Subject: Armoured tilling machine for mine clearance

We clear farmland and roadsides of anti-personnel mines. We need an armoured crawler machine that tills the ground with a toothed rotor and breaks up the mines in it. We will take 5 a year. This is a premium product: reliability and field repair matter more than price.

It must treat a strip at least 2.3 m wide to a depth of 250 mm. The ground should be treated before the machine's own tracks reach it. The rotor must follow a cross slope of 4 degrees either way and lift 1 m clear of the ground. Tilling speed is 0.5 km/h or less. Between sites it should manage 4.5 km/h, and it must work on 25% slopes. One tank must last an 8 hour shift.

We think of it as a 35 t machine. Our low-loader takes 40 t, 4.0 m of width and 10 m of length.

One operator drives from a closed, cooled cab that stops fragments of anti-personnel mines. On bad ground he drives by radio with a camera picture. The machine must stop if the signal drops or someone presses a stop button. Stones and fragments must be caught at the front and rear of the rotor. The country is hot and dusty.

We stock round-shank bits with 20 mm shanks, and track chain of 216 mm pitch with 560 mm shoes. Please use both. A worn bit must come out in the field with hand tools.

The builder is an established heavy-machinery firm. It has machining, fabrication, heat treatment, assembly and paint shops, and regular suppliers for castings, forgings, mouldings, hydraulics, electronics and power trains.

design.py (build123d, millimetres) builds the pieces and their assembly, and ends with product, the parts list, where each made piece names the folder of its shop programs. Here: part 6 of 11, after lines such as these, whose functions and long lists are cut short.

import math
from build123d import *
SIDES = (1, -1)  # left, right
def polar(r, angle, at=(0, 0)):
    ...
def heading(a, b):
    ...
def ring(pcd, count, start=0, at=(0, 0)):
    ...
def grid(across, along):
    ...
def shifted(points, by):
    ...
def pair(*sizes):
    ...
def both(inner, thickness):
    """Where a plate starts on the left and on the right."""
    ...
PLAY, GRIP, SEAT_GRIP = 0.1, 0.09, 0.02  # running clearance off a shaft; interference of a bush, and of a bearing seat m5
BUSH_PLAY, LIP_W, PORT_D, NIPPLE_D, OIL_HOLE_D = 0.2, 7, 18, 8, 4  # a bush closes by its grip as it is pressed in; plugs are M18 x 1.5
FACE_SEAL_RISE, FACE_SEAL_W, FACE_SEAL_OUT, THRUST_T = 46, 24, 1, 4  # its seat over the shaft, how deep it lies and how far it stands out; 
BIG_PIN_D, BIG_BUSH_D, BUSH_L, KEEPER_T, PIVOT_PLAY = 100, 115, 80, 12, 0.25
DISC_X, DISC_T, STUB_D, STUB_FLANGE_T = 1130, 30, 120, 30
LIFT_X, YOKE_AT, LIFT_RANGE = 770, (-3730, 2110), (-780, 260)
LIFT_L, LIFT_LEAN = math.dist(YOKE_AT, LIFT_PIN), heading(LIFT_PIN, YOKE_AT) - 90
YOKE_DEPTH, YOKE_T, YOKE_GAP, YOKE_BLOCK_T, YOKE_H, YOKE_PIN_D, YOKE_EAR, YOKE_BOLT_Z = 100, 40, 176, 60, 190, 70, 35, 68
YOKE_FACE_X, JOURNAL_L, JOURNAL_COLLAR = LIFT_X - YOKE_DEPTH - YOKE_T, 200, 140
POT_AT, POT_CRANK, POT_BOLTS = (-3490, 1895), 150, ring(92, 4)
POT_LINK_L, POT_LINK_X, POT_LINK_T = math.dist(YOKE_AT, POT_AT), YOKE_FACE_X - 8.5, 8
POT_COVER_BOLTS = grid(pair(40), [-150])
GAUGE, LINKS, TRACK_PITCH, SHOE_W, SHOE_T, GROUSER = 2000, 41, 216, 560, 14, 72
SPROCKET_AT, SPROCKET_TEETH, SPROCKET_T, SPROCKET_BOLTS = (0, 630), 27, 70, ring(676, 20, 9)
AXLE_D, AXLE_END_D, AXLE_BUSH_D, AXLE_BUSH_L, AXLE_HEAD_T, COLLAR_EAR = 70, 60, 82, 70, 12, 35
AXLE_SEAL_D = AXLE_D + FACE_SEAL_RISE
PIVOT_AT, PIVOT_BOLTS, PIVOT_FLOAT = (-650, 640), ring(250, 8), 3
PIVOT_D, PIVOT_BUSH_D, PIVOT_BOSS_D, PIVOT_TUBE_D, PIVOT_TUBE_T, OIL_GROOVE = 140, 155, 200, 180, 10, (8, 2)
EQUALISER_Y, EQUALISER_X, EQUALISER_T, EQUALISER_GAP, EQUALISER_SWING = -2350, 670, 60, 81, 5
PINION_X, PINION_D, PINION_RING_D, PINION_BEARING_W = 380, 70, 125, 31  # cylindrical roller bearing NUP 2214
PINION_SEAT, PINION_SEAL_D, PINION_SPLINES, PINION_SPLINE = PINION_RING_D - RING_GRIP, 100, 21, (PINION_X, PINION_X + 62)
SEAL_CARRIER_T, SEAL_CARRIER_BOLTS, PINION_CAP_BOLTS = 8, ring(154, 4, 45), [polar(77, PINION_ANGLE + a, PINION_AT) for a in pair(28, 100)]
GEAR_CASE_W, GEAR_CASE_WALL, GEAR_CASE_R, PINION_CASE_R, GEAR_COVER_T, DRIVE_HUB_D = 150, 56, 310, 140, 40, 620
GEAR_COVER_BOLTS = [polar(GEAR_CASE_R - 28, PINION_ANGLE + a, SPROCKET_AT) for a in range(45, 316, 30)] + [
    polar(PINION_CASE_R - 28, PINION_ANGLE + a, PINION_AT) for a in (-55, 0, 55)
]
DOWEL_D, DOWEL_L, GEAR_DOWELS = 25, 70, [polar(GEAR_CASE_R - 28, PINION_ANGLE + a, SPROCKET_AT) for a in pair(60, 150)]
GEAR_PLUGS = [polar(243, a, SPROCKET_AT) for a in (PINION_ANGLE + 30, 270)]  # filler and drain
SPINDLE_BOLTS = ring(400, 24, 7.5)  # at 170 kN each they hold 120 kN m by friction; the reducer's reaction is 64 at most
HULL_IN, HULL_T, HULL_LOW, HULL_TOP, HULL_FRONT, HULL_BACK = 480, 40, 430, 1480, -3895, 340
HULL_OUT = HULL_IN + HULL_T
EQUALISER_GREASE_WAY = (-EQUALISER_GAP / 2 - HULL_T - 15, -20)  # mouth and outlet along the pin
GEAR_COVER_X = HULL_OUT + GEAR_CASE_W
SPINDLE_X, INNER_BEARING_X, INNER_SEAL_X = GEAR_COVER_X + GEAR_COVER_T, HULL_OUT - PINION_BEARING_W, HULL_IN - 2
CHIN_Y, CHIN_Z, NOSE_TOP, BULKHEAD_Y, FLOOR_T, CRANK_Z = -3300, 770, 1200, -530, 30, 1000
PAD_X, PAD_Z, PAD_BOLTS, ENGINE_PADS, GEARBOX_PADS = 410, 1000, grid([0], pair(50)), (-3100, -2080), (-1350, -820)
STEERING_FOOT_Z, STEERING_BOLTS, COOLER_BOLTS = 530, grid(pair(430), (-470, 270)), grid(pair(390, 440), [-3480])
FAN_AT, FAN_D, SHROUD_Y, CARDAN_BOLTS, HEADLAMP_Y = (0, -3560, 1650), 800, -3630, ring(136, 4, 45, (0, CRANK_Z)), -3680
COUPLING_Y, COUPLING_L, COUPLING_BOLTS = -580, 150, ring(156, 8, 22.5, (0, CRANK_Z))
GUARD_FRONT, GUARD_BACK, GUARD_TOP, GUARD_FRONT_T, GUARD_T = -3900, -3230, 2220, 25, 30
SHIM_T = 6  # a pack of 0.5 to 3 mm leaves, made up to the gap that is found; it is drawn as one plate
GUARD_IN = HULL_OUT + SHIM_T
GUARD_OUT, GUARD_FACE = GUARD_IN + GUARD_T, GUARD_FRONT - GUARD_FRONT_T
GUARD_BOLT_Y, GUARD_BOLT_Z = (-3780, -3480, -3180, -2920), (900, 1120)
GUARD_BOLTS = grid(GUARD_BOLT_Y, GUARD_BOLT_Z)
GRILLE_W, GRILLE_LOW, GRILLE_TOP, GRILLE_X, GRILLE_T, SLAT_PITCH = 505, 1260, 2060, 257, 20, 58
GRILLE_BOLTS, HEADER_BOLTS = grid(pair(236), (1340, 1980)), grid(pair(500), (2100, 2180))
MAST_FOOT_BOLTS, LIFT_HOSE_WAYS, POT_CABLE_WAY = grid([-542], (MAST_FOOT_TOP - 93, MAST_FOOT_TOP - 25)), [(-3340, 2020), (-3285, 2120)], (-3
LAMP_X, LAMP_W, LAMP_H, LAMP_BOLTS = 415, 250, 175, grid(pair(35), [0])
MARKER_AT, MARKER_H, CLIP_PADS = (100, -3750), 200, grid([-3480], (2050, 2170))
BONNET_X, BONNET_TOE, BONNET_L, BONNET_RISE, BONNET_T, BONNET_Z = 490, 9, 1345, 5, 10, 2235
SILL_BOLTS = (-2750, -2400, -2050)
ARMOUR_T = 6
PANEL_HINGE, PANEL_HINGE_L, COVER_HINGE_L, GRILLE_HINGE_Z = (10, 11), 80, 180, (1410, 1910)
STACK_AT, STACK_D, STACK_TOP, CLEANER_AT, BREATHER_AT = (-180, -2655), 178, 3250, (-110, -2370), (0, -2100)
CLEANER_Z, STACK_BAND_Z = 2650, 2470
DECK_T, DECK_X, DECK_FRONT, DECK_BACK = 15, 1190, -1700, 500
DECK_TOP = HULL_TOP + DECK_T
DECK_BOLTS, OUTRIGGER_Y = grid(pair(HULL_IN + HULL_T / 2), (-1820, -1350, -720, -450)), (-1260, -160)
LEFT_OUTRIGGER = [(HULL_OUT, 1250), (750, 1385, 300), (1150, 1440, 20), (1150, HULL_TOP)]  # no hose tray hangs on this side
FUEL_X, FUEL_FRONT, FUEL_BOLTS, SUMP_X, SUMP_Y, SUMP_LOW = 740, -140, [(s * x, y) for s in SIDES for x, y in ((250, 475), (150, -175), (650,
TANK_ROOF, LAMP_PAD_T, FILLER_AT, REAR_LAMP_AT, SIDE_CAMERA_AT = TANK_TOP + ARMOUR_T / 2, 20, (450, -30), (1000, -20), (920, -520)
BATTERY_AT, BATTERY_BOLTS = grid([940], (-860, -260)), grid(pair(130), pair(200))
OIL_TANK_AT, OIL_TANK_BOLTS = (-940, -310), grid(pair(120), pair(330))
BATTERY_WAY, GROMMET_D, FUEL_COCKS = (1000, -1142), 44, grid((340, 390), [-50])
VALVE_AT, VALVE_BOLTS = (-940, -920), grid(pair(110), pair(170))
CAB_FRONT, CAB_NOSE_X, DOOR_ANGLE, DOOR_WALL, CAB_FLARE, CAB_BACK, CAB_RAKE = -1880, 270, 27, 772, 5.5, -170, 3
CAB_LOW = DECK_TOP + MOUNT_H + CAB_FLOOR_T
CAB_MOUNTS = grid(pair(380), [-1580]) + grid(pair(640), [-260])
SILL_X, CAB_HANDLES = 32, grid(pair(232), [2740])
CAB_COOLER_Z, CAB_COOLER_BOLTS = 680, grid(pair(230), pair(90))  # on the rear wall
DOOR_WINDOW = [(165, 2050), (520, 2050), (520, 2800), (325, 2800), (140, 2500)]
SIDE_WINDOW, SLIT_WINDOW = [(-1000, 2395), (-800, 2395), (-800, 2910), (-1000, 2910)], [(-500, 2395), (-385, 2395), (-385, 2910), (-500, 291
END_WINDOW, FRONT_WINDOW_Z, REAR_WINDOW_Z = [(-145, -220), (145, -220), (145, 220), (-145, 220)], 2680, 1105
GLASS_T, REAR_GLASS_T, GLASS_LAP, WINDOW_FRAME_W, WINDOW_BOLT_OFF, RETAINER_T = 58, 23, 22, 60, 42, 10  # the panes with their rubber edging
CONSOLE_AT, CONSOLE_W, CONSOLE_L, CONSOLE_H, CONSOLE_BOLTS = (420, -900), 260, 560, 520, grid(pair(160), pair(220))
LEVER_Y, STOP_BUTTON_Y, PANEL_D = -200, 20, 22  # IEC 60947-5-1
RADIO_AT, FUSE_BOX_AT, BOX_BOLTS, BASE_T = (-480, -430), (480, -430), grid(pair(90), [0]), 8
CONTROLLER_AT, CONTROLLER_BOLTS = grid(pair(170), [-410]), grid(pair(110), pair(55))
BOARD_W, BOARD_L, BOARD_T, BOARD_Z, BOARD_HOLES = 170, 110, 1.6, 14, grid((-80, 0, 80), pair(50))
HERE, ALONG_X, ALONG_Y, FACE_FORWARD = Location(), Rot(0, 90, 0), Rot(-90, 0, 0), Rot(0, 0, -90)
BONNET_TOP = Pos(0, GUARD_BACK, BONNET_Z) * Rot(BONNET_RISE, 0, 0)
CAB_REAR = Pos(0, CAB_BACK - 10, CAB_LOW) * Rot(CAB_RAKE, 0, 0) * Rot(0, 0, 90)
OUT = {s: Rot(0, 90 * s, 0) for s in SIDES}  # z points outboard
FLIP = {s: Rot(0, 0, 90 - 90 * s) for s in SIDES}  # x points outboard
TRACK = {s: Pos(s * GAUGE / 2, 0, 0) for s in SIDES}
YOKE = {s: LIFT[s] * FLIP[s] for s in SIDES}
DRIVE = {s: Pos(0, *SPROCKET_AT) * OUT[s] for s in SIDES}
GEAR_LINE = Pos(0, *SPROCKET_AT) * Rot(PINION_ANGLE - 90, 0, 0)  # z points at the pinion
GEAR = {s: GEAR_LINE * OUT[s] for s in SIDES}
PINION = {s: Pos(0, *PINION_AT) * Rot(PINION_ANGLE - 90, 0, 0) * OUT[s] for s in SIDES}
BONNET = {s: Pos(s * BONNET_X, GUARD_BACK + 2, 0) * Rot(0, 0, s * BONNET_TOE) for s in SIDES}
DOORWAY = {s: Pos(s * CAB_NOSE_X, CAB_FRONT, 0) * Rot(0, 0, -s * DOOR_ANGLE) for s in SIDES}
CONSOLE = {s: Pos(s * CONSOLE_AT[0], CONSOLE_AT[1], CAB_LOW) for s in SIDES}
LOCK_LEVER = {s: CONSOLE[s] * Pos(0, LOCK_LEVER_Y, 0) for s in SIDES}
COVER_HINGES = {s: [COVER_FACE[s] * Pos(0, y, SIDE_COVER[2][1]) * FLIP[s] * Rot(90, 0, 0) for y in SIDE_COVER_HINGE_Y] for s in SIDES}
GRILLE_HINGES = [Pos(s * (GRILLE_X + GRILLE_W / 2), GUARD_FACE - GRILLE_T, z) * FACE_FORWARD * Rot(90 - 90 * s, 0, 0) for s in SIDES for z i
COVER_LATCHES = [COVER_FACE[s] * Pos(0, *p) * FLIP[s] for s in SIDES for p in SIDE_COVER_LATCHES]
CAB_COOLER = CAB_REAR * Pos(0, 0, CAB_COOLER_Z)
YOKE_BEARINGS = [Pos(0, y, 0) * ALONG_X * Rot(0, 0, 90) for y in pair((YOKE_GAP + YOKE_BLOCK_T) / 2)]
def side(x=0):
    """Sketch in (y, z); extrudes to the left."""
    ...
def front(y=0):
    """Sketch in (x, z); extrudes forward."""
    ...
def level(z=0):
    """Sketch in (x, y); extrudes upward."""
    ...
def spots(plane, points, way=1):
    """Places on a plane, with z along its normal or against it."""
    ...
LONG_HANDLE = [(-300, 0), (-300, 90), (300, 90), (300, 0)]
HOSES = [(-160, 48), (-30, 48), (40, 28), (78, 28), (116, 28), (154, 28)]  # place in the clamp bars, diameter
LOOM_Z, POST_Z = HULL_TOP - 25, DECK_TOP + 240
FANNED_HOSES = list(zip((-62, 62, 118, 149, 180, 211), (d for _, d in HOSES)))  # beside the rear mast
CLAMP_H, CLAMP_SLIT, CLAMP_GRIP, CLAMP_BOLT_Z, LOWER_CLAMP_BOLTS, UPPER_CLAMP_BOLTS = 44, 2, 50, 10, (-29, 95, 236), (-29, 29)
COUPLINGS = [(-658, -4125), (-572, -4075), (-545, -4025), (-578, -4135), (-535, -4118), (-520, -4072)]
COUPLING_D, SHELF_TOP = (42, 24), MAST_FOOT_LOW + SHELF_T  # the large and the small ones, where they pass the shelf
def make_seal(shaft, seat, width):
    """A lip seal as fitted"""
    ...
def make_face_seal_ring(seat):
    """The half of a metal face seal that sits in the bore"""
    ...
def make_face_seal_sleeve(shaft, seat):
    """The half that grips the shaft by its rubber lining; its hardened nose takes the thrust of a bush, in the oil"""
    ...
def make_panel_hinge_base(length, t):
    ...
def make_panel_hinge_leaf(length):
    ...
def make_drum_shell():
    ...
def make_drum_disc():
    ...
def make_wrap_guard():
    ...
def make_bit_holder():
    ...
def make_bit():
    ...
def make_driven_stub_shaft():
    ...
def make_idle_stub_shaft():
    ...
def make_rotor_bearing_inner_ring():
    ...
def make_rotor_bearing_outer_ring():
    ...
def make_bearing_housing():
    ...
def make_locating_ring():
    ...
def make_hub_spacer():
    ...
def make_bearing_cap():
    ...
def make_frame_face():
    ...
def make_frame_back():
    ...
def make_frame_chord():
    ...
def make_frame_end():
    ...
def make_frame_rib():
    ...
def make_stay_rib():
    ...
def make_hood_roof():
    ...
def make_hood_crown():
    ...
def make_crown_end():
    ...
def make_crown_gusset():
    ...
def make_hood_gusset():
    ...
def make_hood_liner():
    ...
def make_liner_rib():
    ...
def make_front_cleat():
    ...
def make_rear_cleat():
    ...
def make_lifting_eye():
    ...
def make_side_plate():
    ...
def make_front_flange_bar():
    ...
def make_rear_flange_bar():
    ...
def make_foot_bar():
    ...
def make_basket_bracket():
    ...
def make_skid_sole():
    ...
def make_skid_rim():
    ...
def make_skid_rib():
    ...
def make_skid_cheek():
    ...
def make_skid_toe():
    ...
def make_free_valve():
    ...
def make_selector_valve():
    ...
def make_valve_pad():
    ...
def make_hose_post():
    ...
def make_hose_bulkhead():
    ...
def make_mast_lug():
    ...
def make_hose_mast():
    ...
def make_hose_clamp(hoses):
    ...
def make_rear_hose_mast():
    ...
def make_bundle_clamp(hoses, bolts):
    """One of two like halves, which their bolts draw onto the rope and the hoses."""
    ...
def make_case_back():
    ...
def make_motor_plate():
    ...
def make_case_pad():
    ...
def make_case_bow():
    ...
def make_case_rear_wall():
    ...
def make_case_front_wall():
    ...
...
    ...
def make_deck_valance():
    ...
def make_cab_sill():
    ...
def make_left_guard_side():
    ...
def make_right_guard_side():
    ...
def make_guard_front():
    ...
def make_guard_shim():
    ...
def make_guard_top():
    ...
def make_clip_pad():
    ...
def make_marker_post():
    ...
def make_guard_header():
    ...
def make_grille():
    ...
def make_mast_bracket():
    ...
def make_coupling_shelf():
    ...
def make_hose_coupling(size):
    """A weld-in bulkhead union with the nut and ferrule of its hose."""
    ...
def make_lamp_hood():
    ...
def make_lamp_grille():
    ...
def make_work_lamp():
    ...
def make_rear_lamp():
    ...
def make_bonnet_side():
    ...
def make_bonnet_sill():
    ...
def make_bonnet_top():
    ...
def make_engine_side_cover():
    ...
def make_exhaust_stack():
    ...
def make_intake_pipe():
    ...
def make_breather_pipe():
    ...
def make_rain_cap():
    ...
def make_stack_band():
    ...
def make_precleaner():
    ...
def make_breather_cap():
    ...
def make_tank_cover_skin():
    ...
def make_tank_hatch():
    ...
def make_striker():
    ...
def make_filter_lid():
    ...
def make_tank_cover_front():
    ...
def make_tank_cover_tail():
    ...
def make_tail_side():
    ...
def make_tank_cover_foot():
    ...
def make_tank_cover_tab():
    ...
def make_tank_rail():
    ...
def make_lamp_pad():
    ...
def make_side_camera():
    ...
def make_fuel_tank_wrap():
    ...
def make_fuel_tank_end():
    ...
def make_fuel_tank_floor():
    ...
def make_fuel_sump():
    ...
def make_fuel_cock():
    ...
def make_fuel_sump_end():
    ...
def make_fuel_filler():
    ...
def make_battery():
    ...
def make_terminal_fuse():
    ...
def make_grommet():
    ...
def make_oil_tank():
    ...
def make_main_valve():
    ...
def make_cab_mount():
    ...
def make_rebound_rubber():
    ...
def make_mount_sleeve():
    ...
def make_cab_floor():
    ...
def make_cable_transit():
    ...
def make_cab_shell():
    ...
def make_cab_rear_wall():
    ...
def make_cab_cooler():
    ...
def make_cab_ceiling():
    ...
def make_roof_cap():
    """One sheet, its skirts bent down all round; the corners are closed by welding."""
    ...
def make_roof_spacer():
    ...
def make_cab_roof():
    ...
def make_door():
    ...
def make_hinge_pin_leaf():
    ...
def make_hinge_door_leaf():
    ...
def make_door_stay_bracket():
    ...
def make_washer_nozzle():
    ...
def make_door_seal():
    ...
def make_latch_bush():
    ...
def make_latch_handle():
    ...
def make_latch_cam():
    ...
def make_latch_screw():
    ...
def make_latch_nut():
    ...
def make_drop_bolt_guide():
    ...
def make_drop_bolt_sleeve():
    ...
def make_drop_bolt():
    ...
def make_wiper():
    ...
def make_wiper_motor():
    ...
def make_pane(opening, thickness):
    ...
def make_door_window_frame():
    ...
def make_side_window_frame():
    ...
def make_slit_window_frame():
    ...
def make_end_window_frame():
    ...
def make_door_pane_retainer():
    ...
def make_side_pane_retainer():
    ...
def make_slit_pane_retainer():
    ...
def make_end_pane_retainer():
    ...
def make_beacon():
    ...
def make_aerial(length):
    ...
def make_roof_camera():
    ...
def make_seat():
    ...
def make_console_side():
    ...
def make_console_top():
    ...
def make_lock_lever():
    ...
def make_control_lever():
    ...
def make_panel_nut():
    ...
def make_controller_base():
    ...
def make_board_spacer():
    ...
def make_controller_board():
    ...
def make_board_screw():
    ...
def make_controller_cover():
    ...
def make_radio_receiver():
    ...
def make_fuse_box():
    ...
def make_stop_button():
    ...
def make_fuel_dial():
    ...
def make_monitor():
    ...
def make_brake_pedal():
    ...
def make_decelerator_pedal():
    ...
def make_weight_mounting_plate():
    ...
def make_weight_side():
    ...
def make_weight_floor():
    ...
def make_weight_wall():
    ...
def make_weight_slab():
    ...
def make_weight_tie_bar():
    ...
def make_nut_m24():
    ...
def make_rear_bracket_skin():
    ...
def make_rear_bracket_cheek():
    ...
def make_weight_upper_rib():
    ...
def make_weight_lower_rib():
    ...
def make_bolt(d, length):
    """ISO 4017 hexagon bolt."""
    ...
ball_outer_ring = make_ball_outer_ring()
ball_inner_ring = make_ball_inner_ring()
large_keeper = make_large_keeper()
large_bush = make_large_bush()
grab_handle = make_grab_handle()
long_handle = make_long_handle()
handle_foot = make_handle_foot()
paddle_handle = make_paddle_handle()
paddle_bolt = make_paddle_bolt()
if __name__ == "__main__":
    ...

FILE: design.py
    grille_hinge_base = make_panel_hinge_base(PANEL_HINGE_L, GRILLE_T)
    grille_hinge_leaf = make_panel_hinge_leaf(PANEL_HINGE_L)
    cover_hinge_base = make_panel_hinge_base(COVER_HINGE_L, ARMOUR_T)
    cover_hinge_leaf = make_panel_hinge_leaf(COVER_HINGE_L)
    drum_shell = make_drum_shell()
    drum_disc = make_drum_disc()
    wrap_guard = make_wrap_guard()
    bit_holder = make_bit_holder()
    bit = make_bit()
    driven_stub_shaft = make_driven_stub_shaft()
    idle_stub_shaft = make_idle_stub_shaft()
    rotor_bearing_inner_ring = make_rotor_bearing_inner_ring()
    rotor_bearing_outer_ring = make_rotor_bearing_outer_ring()
    rotor_face_seal = make_face_seal_ring(STUB_D + FACE_SEAL_RISE)
    rotor_face_seal_sleeve = make_face_seal_sleeve(STUB_D, STUB_D + FACE_SEAL_RISE)
    bearing_housing = make_bearing_housing()
    locating_ring = make_locating_ring()
    hub_spacer = make_hub_spacer()
    bearing_cap = make_bearing_cap()
    frame_face = make_frame_face()
    frame_back = make_frame_back()
    frame_chord = make_frame_chord()
    frame_end = make_frame_end()
    frame_rib = make_frame_rib()
    stay_rib = make_stay_rib()
    hood_roof = make_hood_roof()
    hood_crown = make_hood_crown()
    crown_end = make_crown_end()
    crown_gusset = make_crown_gusset()
    hood_gusset = make_hood_gusset()
    hood_liner = make_hood_liner()
    liner_rib = make_liner_rib()
    front_cleat = make_front_cleat()
    rear_cleat = make_rear_cleat()
    lifting_eye = make_lifting_eye()
    side_plate = make_side_plate()
    front_flange_bar = make_front_flange_bar()
    rear_flange_bar = make_rear_flange_bar()
    foot_bar = make_foot_bar()
    basket_bracket = make_basket_bracket()
    skid_sole = make_skid_sole()
    skid_rim = make_skid_rim()
    skid_rib = make_skid_rib()
    skid_cheek = make_skid_cheek()
    skid_toe = make_skid_toe()
    free_valve = make_free_valve()
    selector_valve = make_selector_valve()
    valve_pad = make_valve_pad()
    hose_post = make_hose_post()
    hose_bulkhead = make_hose_bulkhead()
    mast_lug = make_mast_lug()
    hose_mast = make_hose_mast()
    rear_hose_mast = make_rear_hose_mast()
    lower_bundle_clamp = make_bundle_clamp(FANNED_HOSES, LOWER_CLAMP_BOLTS)
    upper_bundle_clamp = make_bundle_clamp(FANNED_HOSES[:2], UPPER_CLAMP_BOLTS)
    long_hose_clamp = make_hose_clamp(HOSES)
    short_hose_clamp = make_hose_clamp(HOSES[:2])
    case_back = make_case_back()
    motor_plate = make_motor_plate()
    case_pad = make_case_pad()
    case_bow = make_case_bow()
    case_rear_wall = make_case_rear_wall()
    case_front_wall = make_case_front_wall()
    case_lid = make_case_lid()
    case_hatch = make_case_hatch()
    lower_case_cover = make_lower_case_cover()
    upper_case_cover = make_upper_case_cover()
    speed_pickup = make_speed_pickup()
    pulse_wheel = make_pulse_wheel()
    pickup_guard = make_pickup_guard()
    pickup_guard_end = make_pickup_guard_end()
    oil_plug = make_oil_plug()
    grease_nipple = make_grease_nipple()
    breather_plug = make_breather_plug()
    shoulder_screw = make_shoulder_screw()
    chain_wheel_hub = make_chain_wheel_hub()
    rotor_chain_wheel = make_rotor_chain_wheel()
    motor_chain_wheel = make_motor_chain_wheel()
    roller_chain = make_roller_chain()
    chain_tensioner = make_chain_tensioner()
    rotor_motor = make_rotor_motor()
    rotor_motor_shaft = make_rotor_motor_shaft()
    box_guard = make_box_guard()
    box_guard_top = make_box_guard_top()
    gate_hinge_lug = make_gate_hinge_lug()
    gate_cylinder_lug = make_gate_cylinder_lug()
    gate_arm = make_gate_arm()
    gate_lever = make_gate_lever()
    gate_tube = make_gate_tube()
    gate_rail = make_gate_rail()
    gate_washer = make_gate_washer()
    gate_pin = make_gate_pin()
    circlip_30 = make_circlip_30()
    gate_cylinder_barrel = make_gate_cylinder_barrel()
    gate_cylinder_rod = make_gate_cylinder_rod()
    chain_hanger = make_chain_hanger()

    front_chain_strand = make_strand(12)
    rear_chain_strand = make_strand(10)
    arm_front_box = make_arm_front_box()
    arm_rear_box = make_arm_rear_box()
    arm_diaphragm = make_arm_diaphragm()
    arm_joint_plate = make_arm_joint_plate()
    arm_eye = make_arm_eye()
    circlip_105 = make_circlip_105()
    arm_lug = make_arm_lug()
    fork_gusset = make_fork_gusset()
    lug_bush = make_lug_bush()
    arm_pin = make_arm_pin()
    foot_pad = make_foot_pad()
    arm_step = make_arm_step()
    trunnion_block = make_trunnion_block()
    trunnion_cap = make_trunnion_cap()
    trunnion_outer_ring = make_trunnion_outer_ring()
    trunnion_ball = make_trunnion_ball()
    brace_tube = make_brace_tube()
    centre_brace_tube = make_centre_brace_tube()
    brace_plug = make_brace_plug()
    brace_nut = make_brace_nut()
    brace_screw = make_brace_screw()
    brace_lock_nut = make_brace_lock_nut()
    tilt_cylinder_barrel = make_tilt_cylinder_barrel()
    tilt_cylinder_rod = make_tilt_cylinder_rod()
    lift_cylinder_barrel = make_lift_cylinder_barrel()
    lift_cylinder_rod = make_lift_cylinder_rod()
    yoke_plate = make_yoke_plate()
    yoke_journal = make_yoke_journal()
    yoke_block = make_yoke_block()
    yoke_cap = make_yoke_cap()
    yoke_boss = make_yoke_boss()
    potentiometer = make_potentiometer()
    potentiometer_lever = make_potentiometer_lever()
    sensor_link = make_sensor_link()
    potentiometer_cover = make_potentiometer_cover()
    track_chain = make_track_chain()
    track_shoe = make_track_shoe()
    track_nut = make_track_nut()
    shoe_bolt = make_bolt(20, 65)
    sole_bar = make_sole_bar()
    track_beam = make_track_beam()
    idler_horn = make_idler_horn()
    beam_end = make_beam_end()
    idler_guide = make_idler_guide()
    idler_stop = make_idler_stop()
    pivot_cheek = make_pivot_cheek()
    pivot_tube = make_pivot_tube()
    pivot_cover = make_pivot_cover()
    spring_bulkhead = make_spring_bulkhead()
    spring_pilot = make_spring_pilot()
    spring_cover = make_spring_cover()
    spring_cover_lid = make_spring_cover_lid()
    roller_guard = make_roller_guard()
    guard_splice = make_guard_splice()
    guard_tie = make_guard_tie()
    equaliser_lug = make_equaliser_lug()
    trunnion_pad = make_trunnion_pad()
    trunnion = make_trunnion()
    track_roller = make_track_roller()
    axle_bush = make_axle_bush()
    axle_seal = make_face_seal_ring(AXLE_SEAL_D)
    axle_seal_sleeve = make_face_seal_sleeve(AXLE_D - BUSH_PLAY, AXLE_SEAL_D)
    roller_axle = make_roller_axle()
    roller_collar = make_roller_collar()
    carrier_pad = make_carrier_pad()
    carrier_foot = make_carrier_foot()
    carrier_bracket = make_carrier_bracket()
    carrier_roller = make_carrier_roller()
    carrier_pin = make_carrier_pin()
    idler_rim = make_idler_rim()
    idler_flange = make_idler_flange()
    idler_web = make_idler_web()
    idler_hub = make_idler_hub()
    idler_axle = make_idler_axle()
    idler_slide = make_idler_slide()
    idler_side_plate = make_idler_side_plate()
    idler_shim = make_idler_shim()
    idler_fork_arm = make_idler_fork_arm()
    idler_crosshead = make_idler_crosshead()
    track_adjuster = make_track_adjuster()
    spring_nut = make_spring_nut()
    recoil_spring = make_recoil_spring()
    pivot_shaft = make_pivot_shaft()
    pivot_bush = make_pivot_bush()
    pivot_seal = make_seal(PIVOT_D - PIVOT_PLAY, PIVOT_BUSH_D, LIP_W)
    pivot_keeper = make_pivot_keeper()
    pivot_boss = make_pivot_boss()
    pivot_cross_plate = make_pivot_cross_plate()
    equaliser_bar = make_equaliser_bar()
    equaliser_pin = make_equaliser_pin()
    equaliser_seal = make_seal(BIG_BUSH_D + GRIP, 135, (EQUALISER_GAP - EQUALISER_T) / 2)
    gear_case_ring = make_gear_case_ring()
    gear_case_cover = make_gear_case_cover()
    dowel = make_dowel()
    pinion_spacer = make_pinion_spacer()
    pinion_cap = make_pinion_cap()
    seal_carrier = make_seal_carrier()
    bore_plug = make_bore_plug()
    pinion_shaft = make_pinion_shaft()
    pinion_seal = make_seal(PINION_D + SEAT_GRIP, PINION_SEAL_D, 10)
    pinion_bearing_inner_ring = make_pinion_bearing_inner_ring()
    pinion_bearing_outer_ring = make_pinion_bearing_outer_ring()
    bull_gear = make_bull_gear()
    gear_spacer = make_gear_spacer()
    drive_spindle = make_drive_spindle()
    drive_hub = make_drive_hub()
    sun_shaft = make_sun_shaft()
    sprocket = make_sprocket()
    steering_unit = make_steering_unit()
    steering_output = make_steering_output()
    transmission = make_transmission()
    drive_shaft = make_drive_shaft()
    output_coupling = make_output_coupling()
    engine = make_engine()
    hydraulic_pumps = make_hydraulic_pumps()
    cooling_pack = make_cooling_pack()
    fan = make_fan()
    hull_side = make_hull_side()
    hull_back = make_hull_back()
    hull_floor = make_hull_floor()
    hull_bulkhead = make_hull_bulkhead()
    hull_nose = make_hull_nose()
    hull_chin = make_hull_chin()
    cooler_shelf = make_cooler_shelf()
    saddle_plate = make_saddle_plate()
    mounting_pad = make_mounting_pad()
    belly_guard = make_belly_guard()
    round_cover = make_round_cover()
    cable_way_cover = make_cable_way_cover()
    outrigger = make_outrigger()
    left_outrigger = make_outrigger(LEFT_OUTRIGGER)
    outrigger_flange = make_outrigger_flange()
    hose_tray = make_hose_tray()
    deck = make_deck()
    deck_valance = make_deck_valance()
    cab_sill = make_cab_sill()
    left_guard_side = make_left_guard_side()
    right_guard_side = make_right_guard_side()
    guard_front = make_guard_front()
    guard_shim = make_guard_shim()
    guard_top = make_guard_top()
    clip_pad = make_clip_pad()
    marker_post = make_marker_post()
    guard_header = make_guard_header()
    grille = make_grille()
    mast_bracket = make_mast_bracket()
    coupling_shelf = make_coupling_shelf()
    large_hose_coupling = make_hose_coupling(0)
    small_hose_coupling = make_hose_coupling(1)
    lamp_hood = make_lamp_hood()
    lamp_grille = make_lamp_grille()
    work_lamp = make_work_lamp()
    rear_lamp = make_rear_lamp()
    bonnet_side = make_bonnet_side()
    bonnet_sill = make_bonnet_sill()
    bonnet_top = make_bonnet_top()
    engine_side_cover = make_engine_side_cover()
    exhaust_stack = make_exhaust_stack()
    intake_pipe = make_intake_pipe()
    breather_pipe = make_breather_pipe()
    rain_cap = make_rain_cap()
    stack_band = make_stack_band()
    precleaner = make_precleaner()
    breather_cap = make_breather_cap()
    tank_cover_skin = make_tank_cover_skin()
    tank_hatch = make_tank_hatch()
    striker = make_striker()
    filter_lid = make_filter_lid()
    tank_cover_front = make_tank_cover_front()
    tank_cover_tail = make_tank_cover_tail()
    tail_side = make_tail_side()
    tank_cover_foot = make_tank_cover_foot()
    tank_cover_tab = make_tank_cover_tab()
    tank_rail = make_tank_rail()
    lamp_pad = make_lamp_pad()
    side_camera = make_side_camera()
    fuel_tank_wrap = make_fuel_tank_wrap()
    fuel_tank_end = make_fuel_tank_end()
    fuel_tank_floor = make_fuel_tank_floor()
    fuel_sump = make_fuel_sump()
    fuel_cock = make_fuel_cock()
    fuel_sump_end = make_fuel_sump_end()
    fuel_filler = make_fuel_filler()
    battery = make_battery()
    terminal_fuse = make_terminal_fuse()
    grommet = make_grommet()
    oil_tank = make_oil_tank()
    main_valve = make_main_valve()
    cab_mount = make_cab_mount()
    rebound_rubber = make_rebound_rubber()
    mount_sleeve = make_mount_sleeve()
    cab_floor = make_cab_floor()
    cable_transit = make_cable_transit()
    cab_shell = make_cab_shell()
    cab_rear_wall = make_cab_rear_wall()
    cab_cooler = make_cab_cooler()
    cab_ceiling = make_cab_ceiling()
    roof_cap = make_roof_cap()
    roof_spacer = make_roof_spacer()
    cab_roof = make_cab_roof()
    door = make_door()
    hinge_pin_leaf = make_hinge_pin_leaf()
    hinge_door_leaf = make_hinge_door_leaf()
    door_stay_bracket = make_door_stay_bracket()
    washer_nozzle = make_washer_nozzle()
    door_seal = make_door_seal()
    latch_bush = make_latch_bush()
    latch_handle = make_latch_handle()
    latch_cam = make_latch_cam()
    latch_screw = make_latch_screw()
    latch_nut = make_latch_nut()
    drop_bolt_guide = make_drop_bolt_guide()
    drop_bolt_sleeve = make_drop_bolt_sleeve()
    drop_bolt = make_drop_bolt()
    wiper = make_wiper()
    wiper_motor = make_wiper_motor()
    door_window_frame = make_door_window_frame()
    side_window_frame = make_side_window_frame()
    slit_window_frame = make_slit_window_frame()
    end_window_frame = make_end_window_frame()
    door_pane_retainer = make_door_pane_retainer()
    side_pane_retainer = make_side_pane_retainer()
    slit_pane_retainer = make_slit_pane_retainer()
    end_pane_retainer = make_end_pane_retainer()
    door_pane = make_pane(DOOR_WINDOW, GLASS_T)
    side_pane = make_pane(SIDE_WINDOW, GLASS_T)
    slit_pane = make_pane(SLIT_WINDOW, GLASS_T)
    front_pane = make_pane(END_WINDOW, GLASS_T)
    rear_pane = make_pane(END_WINDOW, REAR_GLASS_T)
    amber_beacon = make_beacon()
    green_beacon = make_beacon()
    blue_beacon = make_beacon()
    red_beacon = make_beacon()
    radio_aerial = make_aerial(490)
    video_aerial = make_aerial(290)
    roof_camera = make_roof_camera()
    seat = make_seat()
    console_side = make_console_side()
    console_top = make_console_top()
    lock_lever = make_lock_lever()
    control_lever = make_control_lever()
    panel_nut = make_panel_nut()
    controller_base = make_controller_base()
    board_spacer = make_board_spacer()
    controller_board = make_controller_board()
    board_screw = make_board_screw()
    controller_cover = make_controller_cover()
    radio_receiver = make_radio_receiver()
    fuse_box = make_fuse_box()
    stop_button = make_stop_button()
    fuel_dial = make_fuel_dial()
    monitor = make_monitor()
    brake_pedal = make_brake_pedal()
    decelerator_pedal = make_decelerator_pedal()
    weight_mounting_plate = make_weight_mounting_plate()
    weight_side = make_weight_side()
    weight_floor = make_weight_floor()
    weight_wall = make_weight_wall()
    weight_slab = make_weight_slab()
    weight_tie_bar = make_weight_tie_bar()
    nut_m24 = make_nut_m24()
    weight_upper_rib = make_weight_upper_rib()
    rear_bracket_skin = make_rear_bracket_skin()
    rear_bracket_cheek = make_rear_bracket_cheek()
    weight_lower_rib = make_weight_lower_rib()
    bolt_m6x25 = make_bolt(6, 25)
    bolt_m8x20 = make_bolt(8, 20)
    bolt_m10x25 = make_bolt(10, 25)
    bolt_m10x45 = make_bolt(10, 45)
    bolt_m10x80 = make_bolt(10, 80)
    bolt_m12x25 = make_bolt(12, 25)
    bolt_m12x40 = make_bolt(12, 40)
    bolt_m16x40 = make_bolt(16, 40)
    bolt_m16x45 = make_bolt(16, 45)
    bolt_m16x80 = make_bolt(16, 80)
    bolt_m20x45 = make_bolt(20, 45)
    bolt_m20x60 = make_bolt(20, 60)
    bolt_m20x70 = make_bolt(20, 70)
    bolt_m20x80 = make_bolt(20, 80)
    bolt_m20x100 = make_bolt(20, 100)
    bolt_m20x120 = make_bolt(20, 120)
    bolt_m20x140 = make_bolt(20, 140)
    bolt_m24x80 = make_bolt(24, 80)
    bolt_m24x100 = make_bolt(24, 100)

    assembly = Compound(children=[
        # main frame
        HERE * hull_floor,  # Hull floor-1
        *[Pos(x, 0, 0) * hull_side for x in both(HULL_IN, HULL_T)],  # Hull side
        HERE * hull_bulkhead,  # Hull bulkhead-1
        HERE * hull_back,  # Hull back-1
        HERE * pivot_cross_plate,  # Pivot cross plate-1
        *[Pos(0, EQUALISER_Y + y, 0) * saddle_plate for y in both(EQUALISER_GAP / 2, HULL_T)],  # Saddle plate
        HERE * hull_nose,  # Hull nose-1
        Pos(0, HULL_FRONT, CHIN_Z) * Rot(heading((HULL_FRONT, CHIN_Z), (CHIN_Y, HULL_LOW)), 0, 0) * hull_chin,  # Hull chin-1
        HERE * cooler_shelf,  # Cooler shelf-1
        *[Pos(*p) * mounting_pad for p in grid(pair(PAD_X), ENGINE_PADS + GEARBOX_PADS)],  # Mounting pad
        *[GEAR_LINE * FLIP[s] * GEAR_LINE.inverse() * Pos(HULL_OUT + GEAR_CASE_W / 2, 0, 0) * gear_case_ring for s in SIDES],  # Gear case ring
        *[Pos(0, *PIVOT_AT) * OUT[s] * pivot_boss for s in SIDES],  # Pivot boss
        *[Pos(0, y, 0) * left_outrigger for y in OUTRIGGER_Y],  # Left outrigger
        *[Pos(0, y, 0) * FLIP[-1] * outrigger for y in OUTRIGGER_Y],  # Outrigger
        *[Pos(0, y, 0) * FLIP[-1] * outrigger_flange for y in OUTRIGGER_Y],  # Outrigger flange
        *[at[s] * seal_carrier for s in SIDES for at in (PINION, DRIVE)],  # Seal carrier
        *[at[s] * hole * bolt_m8x20 for s in SIDES for at in (PINION, DRIVE) for hole in spots(level(HULL_IN - SEAL_CARRIER_T), SEAL_CARRIER_BOLTS, -1)],  # Bolt M8x20
        *[DRIVE[s] * Pos(0, 0, INNER_SEAL_X) * bore_plug for s in SIDES],  # Bore plug
        *[at * dowel for s in SIDES for at in spots(side(s * GEAR_COVER_X), GEAR_DOWELS)],  # Dowel
        # equaliser bar and pivot shaft
        Pos(0, EQUALISER_Y, PIVOT_AT[1]) * equaliser_bar,  # Equaliser bar-1
        Pos(0, EQUALISER_Y - BUSH_L / 2, PIVOT_AT[1]) * ALONG_Y * large_bush,  # Large bush-1
        *[Pos(0, EQUALISER_Y + s * EQUALISER_T / 2, PIVOT_AT[1]) * Rot(-90 * s, 0, 0) * equaliser_seal for s in SIDES],  # Equaliser seal
        *[Pos(x, EQUALISER_Y, PIVOT_AT[1]) * ALONG_Y * ball_outer_ring for x in pair(EQUALISER_X)],  # Ball outer ring
        *[Pos(x, EQUALISER_Y, PIVOT_AT[1]) * ALONG_Y * ball_inner_ring for x in pair(EQUALISER_X)],  # Ball inner ring
        Pos(0, EQUALISER_Y, PIVOT_AT[1]) * ALONG_Y * equaliser_pin,  # Equaliser pin-1
        Pos(0, EQUALISER_Y + EQUALISER_GREASE_WAY[0], PIVOT_AT[1]) * Rot(90, 0, 0) * grease_nipple,  # Grease nipple-1
        Pos(0, EQUALISER_Y + EQUALISER_GAP / 2 + HULL_T, PIVOT_AT[1]) * ALONG_Y * large_keeper,  # Large keeper-1
        Pos(0, EQUALISER_Y + EQUALISER_GAP / 2 + HULL_T + KEEPER_T, PIVOT_AT[1]) * ALONG_Y * bolt_m20x45,  # Bolt M20x45-1
        Pos(0, *PIVOT_AT) * ALONG_X * pivot_shaft,  # Pivot shaft-1
        # power train
        HERE * steering_unit,  # Steering unit-1
        *[PINION[s] * steering_output for s in SIDES],  # Steering output
        *[at * bolt_m24x100 for at in spots(level(STEERING_FOOT_Z), STEERING_BOLTS)],  # Bolt M24x100
        HERE * transmission,  # Transmission-1
        HERE * engine,  # Engine-1
        *[Pos(*p) * at * bolt_m20x80 for p in grid(pair(PAD_X), ENGINE_PADS + GEARBOX_PADS) for at in spots(level(PAD_Z + 40), PAD_BOLTS)],  # Bolt M20x80
        Pos(0, -1900, CRANK_Z) * ALONG_Y * drive_shaft,  # Drive shaft-1
        *[at * bolt_m12x40 for y, way in ((-1880, -1), (-1540, 1)) for at in spots(front(y), CARDAN_BOLTS, way)],  # Bolt M12x40
        Pos(0, COUPLING_Y + COUPLING_L / 2, CRANK_Z) * ALONG_Y * output_coupling,  # Output coupling-1
        *[at * bolt_m12x40 for y, way in ((COUPLING_Y + 20, -1), (COUPLING_Y + COUPLING_L - 20, 1)) for at in spots(front(y), COUPLING_BOLTS, way)],  # Bolt M12x40
        Pos(0, -1960, 1290) * ALONG_Y * hydraulic_pumps,  # Hydraulic pumps-1
        *[at * bolt_m16x45 for at in spots(front(-1940), ring(220, 4, 45, (0, 1290)), -1)],  # Bolt M16x45
        HERE * cooling_pack,  # Cooling pack-1
        Pos(*FAN_AT) * ALONG_Y * fan,  # Fan-1
        *[at * bolt_m16x45 for at in spots(level(NOSE_TOP + 20), COOLER_BOLTS)],  # Bolt M16x45
        # final drives
        *[PINION[s] * pinion_shaft for s in SIDES],  # Pinion shaft
        *[PINION[s] * Pos(0, 0, INNER_BEARING_X) * pinion_bearing_inner_ring for s in SIDES],  # Pinion bearing inner ring
        *[PINION[s] * Pos(0, 0, INNER_BEARING_X) * pinion_bearing_outer_ring for s in SIDES],  # Pinion bearing outer ring
        *[PINION[s] * Pos(0, 0, INNER_SEAL_X) * pinion_seal for s in SIDES],  # Pinion seal
        *[Pos(x, 0, 0) * gear_case_cover for x in both(GEAR_COVER_X, GEAR_COVER_T)],  # Gear case cover
        *[PINION[s] * Pos(0, 0, GEAR_COVER_X) * pinion_bearing_outer_ring for s in SIDES],  # Pinion bearing outer ring
        *[PINION[s] * Pos(0, 0, GEAR_COVER_X) * pinion_bearing_inner_ring for s in SIDES],  # Pinion bearing inner ring
        *[PINION[s] * pinion_spacer for s in SIDES],  # Pinion spacer
        *[PINION[s] * Pos(0, 0, SPINDLE_X - 8) * bore_plug for s in SIDES],  # Bore plug
        *[Pos(x, 0, 0) * pinion_cap for x in both(SPINDLE_X, KEEPER_T)],  # Pinion cap
        *[at * bolt_m10x25 for s in SIDES for at in spots(side(s * (SPINDLE_X + KEEPER_T)), PINION_CAP_BOLTS, s)],  # Bolt M10x25
        *[at * oil_plug for s in SIDES for at in spots(side(s * SPINDLE_X), GEAR_PLUGS, s)],  # Oil plug
        *[DRIVE[s] * drive_spindle for s in SIDES],  # Drive spindle
        *[DRIVE[s] * drive_hub for s in SIDES],  # Drive hub
        *[GEAR[s] * sun_shaft for s in SIDES],  # Sun shaft
        *[DRIVE[s] * at * bolt_m20x70 for s in SIDES for at in spots(level(GEAR_COVER_X), SPINDLE_BOLTS, -1)],  # Bolt M20x70
        *[GEAR[s] * bull_gear for s in SIDES],  # Bull gear
        *[GEAR[s] * gear_spacer for s in SIDES],  # Gear spacer
        *[GEAR[s] * Pos(0, 0, INNER_BEARING_X) * pinion_bearing_inner_ring for s in SIDES],  # Pinion bearing inner ring
        *[GEAR[s] * Pos(0, 0, INNER_BEARING_X) * pinion_bearing_outer_ring for s in SIDES],  # Pinion bearing outer ring
        *[at * bolt_m20x70 for s in SIDES for at in spots(side(s * SPINDLE_X), GEAR_COVER_BOLTS, s)],  # Bolt M20x70
        *[TRACK[s] * Pos(0, *SPROCKET_AT) * side().location * sprocket for s in SIDES],  # Sprocket
        *[DRIVE[s] * at * bolt_m20x100 for s in SIDES for at in spots(level((GAUGE + SPROCKET_T) / 2), SPROCKET_BOLTS)],  # Bolt M20x100
        # bonnet
        BONNET_TOP * bonnet_top,  # Bonnet top-1
        *[BONNET[s] * bonnet_side for s in SIDES],  # Bonnet side
        *[Pos(0, 0, HULL_TOP + BONNET_T / 2) * Rot(0, 90 - 90 * s, 0) * bonnet_sill for s in SIDES],  # Bonnet sill
        HERE * exhaust_stack,  # Exhaust stack-1
        HERE * intake_pipe,  # Intake pipe-1
        HERE * breather_pipe,  # Breather pipe-1
        Pos(*STACK_AT, STACK_BAND_Z) * stack_band,  # Stack band-1
        *[BONNET_TOP * Pos(s * 345, 620, BONNET_T) * Rot(0, 0, s * BONNET_TOE) * long_handle for s in SIDES],  # Long handle
        Pos(*STACK_AT, STACK_TOP) * rain_cap,  # Rain cap-1
        Pos(*CLEANER_AT, CLEANER_Z) * precleaner,  # Precleaner-1
        Pos(*BREATHER_AT, CLEANER_Z) * breather_cap,  # Breather cap-1
        *[at * bolt_m16x40 for at in spots(level(HULL_TOP + BONNET_T), grid(pair(HULL_IN + HULL_T / 2), SILL_BOLTS))],  # Bolt M16x40
        *[BONNET[s] * Pos(s * (BONNET_T + ARMOUR_T) / 2, 0, 0) * engine_side_cover for s in SIDES],  # Engine side cover
        *[at * paddle_handle for at in COVER_LATCHES],  # Paddle handle
        *[at * paddle_bolt for at in COVER_LATCHES],  # Paddle bolt
        *[at * cover_hinge_base for s in SIDES for at in COVER_HINGES[s]],  # Cover hinge base
        *[at * cover_hinge_leaf for s in SIDES for at in COVER_HINGES[s]],  # Cover hinge leaf
        # radiator guard
        HERE * guard_front,  # Guard front-1
        Pos(GUARD_IN, 0, 0) * left_guard_side,  # Left guard side-1
        Pos(-GUARD_OUT, 0, 0) * right_guard_side,  # Right guard side-1
        *[Pos(0, *YOKE_AT) * OUT[s] * yoke_boss for s in SIDES],  # Yoke boss
        HERE * guard_top,  # Guard top-1
        *[at * clip_pad for s in SIDES for at in spots(side(s * GUARD_OUT), CLIP_PADS, s)],  # Clip pad
        Pos(*MARKER_AT, GUARD_TOP) * marker_post,  # Marker post-1
        *[Pos(x, GUARD_FACE, GUARD_TOP) * lamp_hood for x in pair(LAMP_X)],  # Lamp hood
        *[Pos(x, GUARD_FACE, GUARD_TOP) * lamp_grille for x in pair(LAMP_X)],  # Lamp grille
        Pos(0, -3600, GUARD_TOP) * FACE_FORWARD * grab_handle,  # Grab handle-1
        *[Pos(0, *YOKE_AT) * OUT[s] * Pos(0, 0, x) * large_bush for s in SIDES for x in (YOKE_FACE_X - JOURNAL_L + 0.5, YOKE_FACE_X - BUSH_L - 0.5)],  # Large bush
        *[YOKE[s] * yoke_plate for s in SIDES],  # Yoke plate
        *[YOKE[s] * Pos(-YOKE_DEPTH - YOKE_T, 0, 0) * ALONG_X * yoke_journal for s in SIDES],  # Yoke journal
        *[YOKE[s] * at * yoke_block for s in SIDES for at in YOKE_BEARINGS],  # Yoke block
        *[Pos(s * (YOKE_FACE_X - JOURNAL_L), *YOKE_AT) * OUT[-s] * large_keeper for s in SIDES],  # Large keeper

        *[Pos(s * (YOKE_FACE_X - JOURNAL_L - KEEPER_T), *YOKE_AT) * OUT[-s] * bolt_m20x45 for s in SIDES],  # Bolt M20x45
        *[at * grommet for s in SIDES for at in spots(side(s * GUARD_OUT), [*LIFT_HOSE_WAYS, POT_CABLE_WAY], s)],  # Grommet
        *[Pos(x, HEADLAMP_Y, GUARD_TOP) * work_lamp for x in pair(LAMP_X)],  # Work lamp
        *[Pos(x, HEADLAMP_Y, GUARD_TOP) * at * bolt_m10x25 for x in pair(LAMP_X) for at in spots(level(6), LAMP_BOLTS)],  # Bolt M10x25
        *[Pos(s * GRILLE_X, GUARD_FACE - GRILLE_T / 2, 0) * FLIP[s] * grille for s in SIDES],  # Grille
        *[at * grille_hinge_base for at in GRILLE_HINGES],  # Grille hinge base
        *[at * grille_hinge_leaf for at in GRILLE_HINGES],  # Grille hinge leaf
        HERE * guard_header,  # Guard header-1
        HERE * mast_bracket,  # Mast bracket-1
        HERE * coupling_shelf,  # Coupling shelf-1
        *[Pos(*p, SHELF_TOP) * large_hose_coupling for p in COUPLINGS[:2]],  # Large hose coupling
        *[Pos(*p, SHELF_TOP) * small_hose_coupling for p in COUPLINGS[2:]],  # Small hose coupling
        *[at * bolt_m12x40 for at in spots(front(GUARD_FACE - GRILLE_T), [p for x in pair(GRILLE_X) for p in shifted(GRILLE_BOLTS, (x, 0))] + HEADER_BOLTS + MAST_FOOT_BOLTS)],  # Bolt M12x40
        *[Pos(s * GUARD_OUT, *POT_AT) * OUT[s] * potentiometer for s in SIDES],  # Potentiometer
        *[Pos(s * GUARD_OUT, *POT_AT) * Rot(LIFT_LEAN, 0, 0) * FLIP[s] * potentiometer_lever for s in SIDES],  # Potentiometer lever
        *[Pos(s * GUARD_OUT, *POT_AT) * OUT[s] * at * bolt_m8x20 for s in SIDES for at in spots(level(12), POT_BOLTS)],  # Bolt M8x20
        *[Pos(x, *polar(POT_CRANK, 90 + LIFT_LEAN, YOKE_AT)) * Rot(heading(YOKE_AT, POT_AT), 0, 0) * sensor_link for x in both(POT_LINK_X, POT_LINK_T)],  # Sensor link
        *[YOKE[s] * Pos(-YOKE_DEPTH - YOKE_T, 0, POT_CRANK) * OUT[-1] * shoulder_screw for s in SIDES],  # Shoulder screw
        *[Pos(s * (POT_LINK_X - 0.5), *polar(POT_CRANK, 90 + LIFT_LEAN, POT_AT)) * OUT[s] * shoulder_screw for s in SIDES],  # Shoulder screw
        *[Pos(s * GUARD_OUT, *POT_AT) * FLIP[s] * potentiometer_cover for s in SIDES],  # Potentiometer cover
        *[Pos(s * GUARD_OUT, *POT_AT) * at * bolt_m12x25 for s in SIDES for at in spots(side(s * 4), POT_COVER_BOLTS, s)],  # Bolt M12x25
        *[Pos(x, y, 0) * guard_shim for x, y in grid(both(HULL_OUT, SHIM_T), GUARD_BOLT_Y)],  # Guard shim
        *[at * bolt_m24x80 for s in SIDES for at in spots(side(s * GUARD_OUT), GUARD_BOLTS, s)],  # Bolt M24x80
        # deck, tanks and batteries
        HERE * deck,  # Deck-1
        *[Pos(x, 0, 0) * deck_valance for x in both(DECK_X - 10, 10)],  # Deck valance
        *[DOORWAY[s] * Pos(s * SILL_X, 0, DECK_TOP) * cab_sill for s in SIDES],  # Cab sill
        *[at * bolt_m16x40 for at in spots(level(DECK_TOP), DECK_BOLTS)],  # Bolt M16x40
        HERE * fuel_tank_floor,  # Fuel tank floor-1
        HERE * fuel_sump,  # Fuel sump-1
        *[Pos(x, 0, 0) * fuel_sump_end for x in both(SUMP_X, ARMOUR_T)],  # Fuel sump end
        HERE * fuel_tank_wrap,  # Fuel tank wrap-1
        *[Pos(x, 0, 0) * fuel_tank_end for x in both(FUEL_X - ARMOUR_T, ARMOUR_T)],  # Fuel tank end
        Pos(*FILLER_AT, TANK_ROOF) * fuel_filler,  # Fuel filler-1
        *[Pos(*p, SUMP_LOW - ARMOUR_T / 2) * fuel_cock for p in FUEL_COCKS],  # Fuel cock
        *[at * bolt_m12x25 for at in spots(level(DECK_TOP + ARMOUR_T), FUEL_BOLTS)],  # Bolt M12x25
        *[Pos(*p, DECK_TOP) * battery for p in BATTERY_AT],  # Battery
        Pos(1000, -1060, POST_Z - 20) * terminal_fuse,  # Terminal fuse-1
        Pos(*BATTERY_WAY, DECK_TOP) * grommet,  # Grommet-7
        Pos(*OIL_TANK_AT, DECK_TOP) * oil_tank,  # Oil tank-1
        Pos(*VALVE_AT, DECK_TOP) * main_valve,  # Main valve-1
        *[at * bolt_m12x25 for at in spots(level(DECK_TOP + 8), [p for c in BATTERY_AT for p in shifted(BATTERY_BOLTS, c)] + shifted(OIL_TANK_BOLTS, OIL_TANK_AT) + shifted(VALVE_BOLTS, VALVE_AT))],  # Bolt M12x25
        # cab
        *[Pos(*p, DECK_TOP) * cab_mount for p in CAB_MOUNTS],  # Cab mount
        HERE * cab_floor,  # Cab floor-1
        HERE * cable_transit,  # Cable transit-1
        HERE * cab_shell,  # Cab shell-1
        CAB_REAR * cab_rear_wall,  # Cab rear wall-1
        HERE * cab_ceiling,  # Cab ceiling-1
        *[at * Pos(0, y, 0) * handle_foot for at in spots(front(CAB_FRONT - ARMOUR_T / 2), CAB_HANDLES) for y in pair(LONG_HANDLE[-1][0])],  # Handle foot
        *[at * long_handle for at in spots(front(CAB_FRONT - 1.5 * ARMOUR_T), CAB_HANDLES)],  # Long handle
        *[Pos(*p, CAB_LOW) * controller_base for p in CONTROLLER_AT],  # Controller base
        *[Pos(*p, CAB_LOW) * at * board_spacer for p in CONTROLLER_AT for at in spots(level(BASE_T), BOARD_HOLES)],  # Board spacer
        *[Pos(*p, CAB_LOW + BOARD_Z) * controller_board for p in CONTROLLER_AT],  # Controller board
        *[Pos(*p, CAB_LOW) * at * board_screw for p in CONTROLLER_AT for at in spots(level(BOARD_Z + BOARD_T), BOARD_HOLES)],  # Board screw
        *[Pos(*p, CAB_LOW + BASE_T) * controller_cover for p in CONTROLLER_AT],  # Controller cover
        *[Pos(*p, CAB_LOW) * at * bolt_m6x25 for p in CONTROLLER_AT for at in spots(level(BASE_T + 4), CONTROLLER_BOLTS)],  # Bolt M6x25
        Pos(*RADIO_AT, CAB_LOW) * radio_receiver,  # Radio receiver-1
        Pos(*FUSE_BOX_AT, CAB_LOW) * fuse_box,  # Fuse box-1
        CAB_COOLER * cab_cooler,  # Cab cooler-1
        *[CAB_COOLER * at * bolt_m8x20 for at in spots(side(ARMOUR_T / 2), CAB_COOLER_BOLTS)],  # Bolt M8x20
        *[Pos(*p, CAB_LOW) * at * bolt_m6x25 for p in (RADIO_AT, FUSE_BOX_AT) for at in spots(level(4), BOX_BOLTS)],  # Bolt M6x25
        *[CONSOLE[s] * console_top for s in SIDES],  # Console top
        *[CONSOLE[s] * FLIP[end] * console_side for s in SIDES for end in SIDES],  # Console side
        *[CONSOLE[s] * Pos(0, LEVER_Y, CONSOLE_H) * control_lever for s in SIDES],  # Control lever
        *[LOCK_LEVER[s] * Pos(0, 0, CONSOLE_H) * lock_lever for s in SIDES],  # Lock lever
        CONSOLE[-1] * Pos(0, STOP_BUTTON_Y, CONSOLE_H) * stop_button,  # Stop button-1
        CONSOLE[1] * Pos(0, STOP_BUTTON_Y, CONSOLE_H) * fuel_dial,  # Fuel dial-1
        *[CONSOLE[s] * Pos(0, y, CONSOLE_H - 3) * panel_nut for s in SIDES for y in (LEVER_Y, STOP_BUTTON_Y)],  # Panel nut
        *[CONSOLE[s] * at * bolt_m10x25 for s in SIDES for at in spots(level(3), CONSOLE_BOLTS)],  # Bolt M10x25
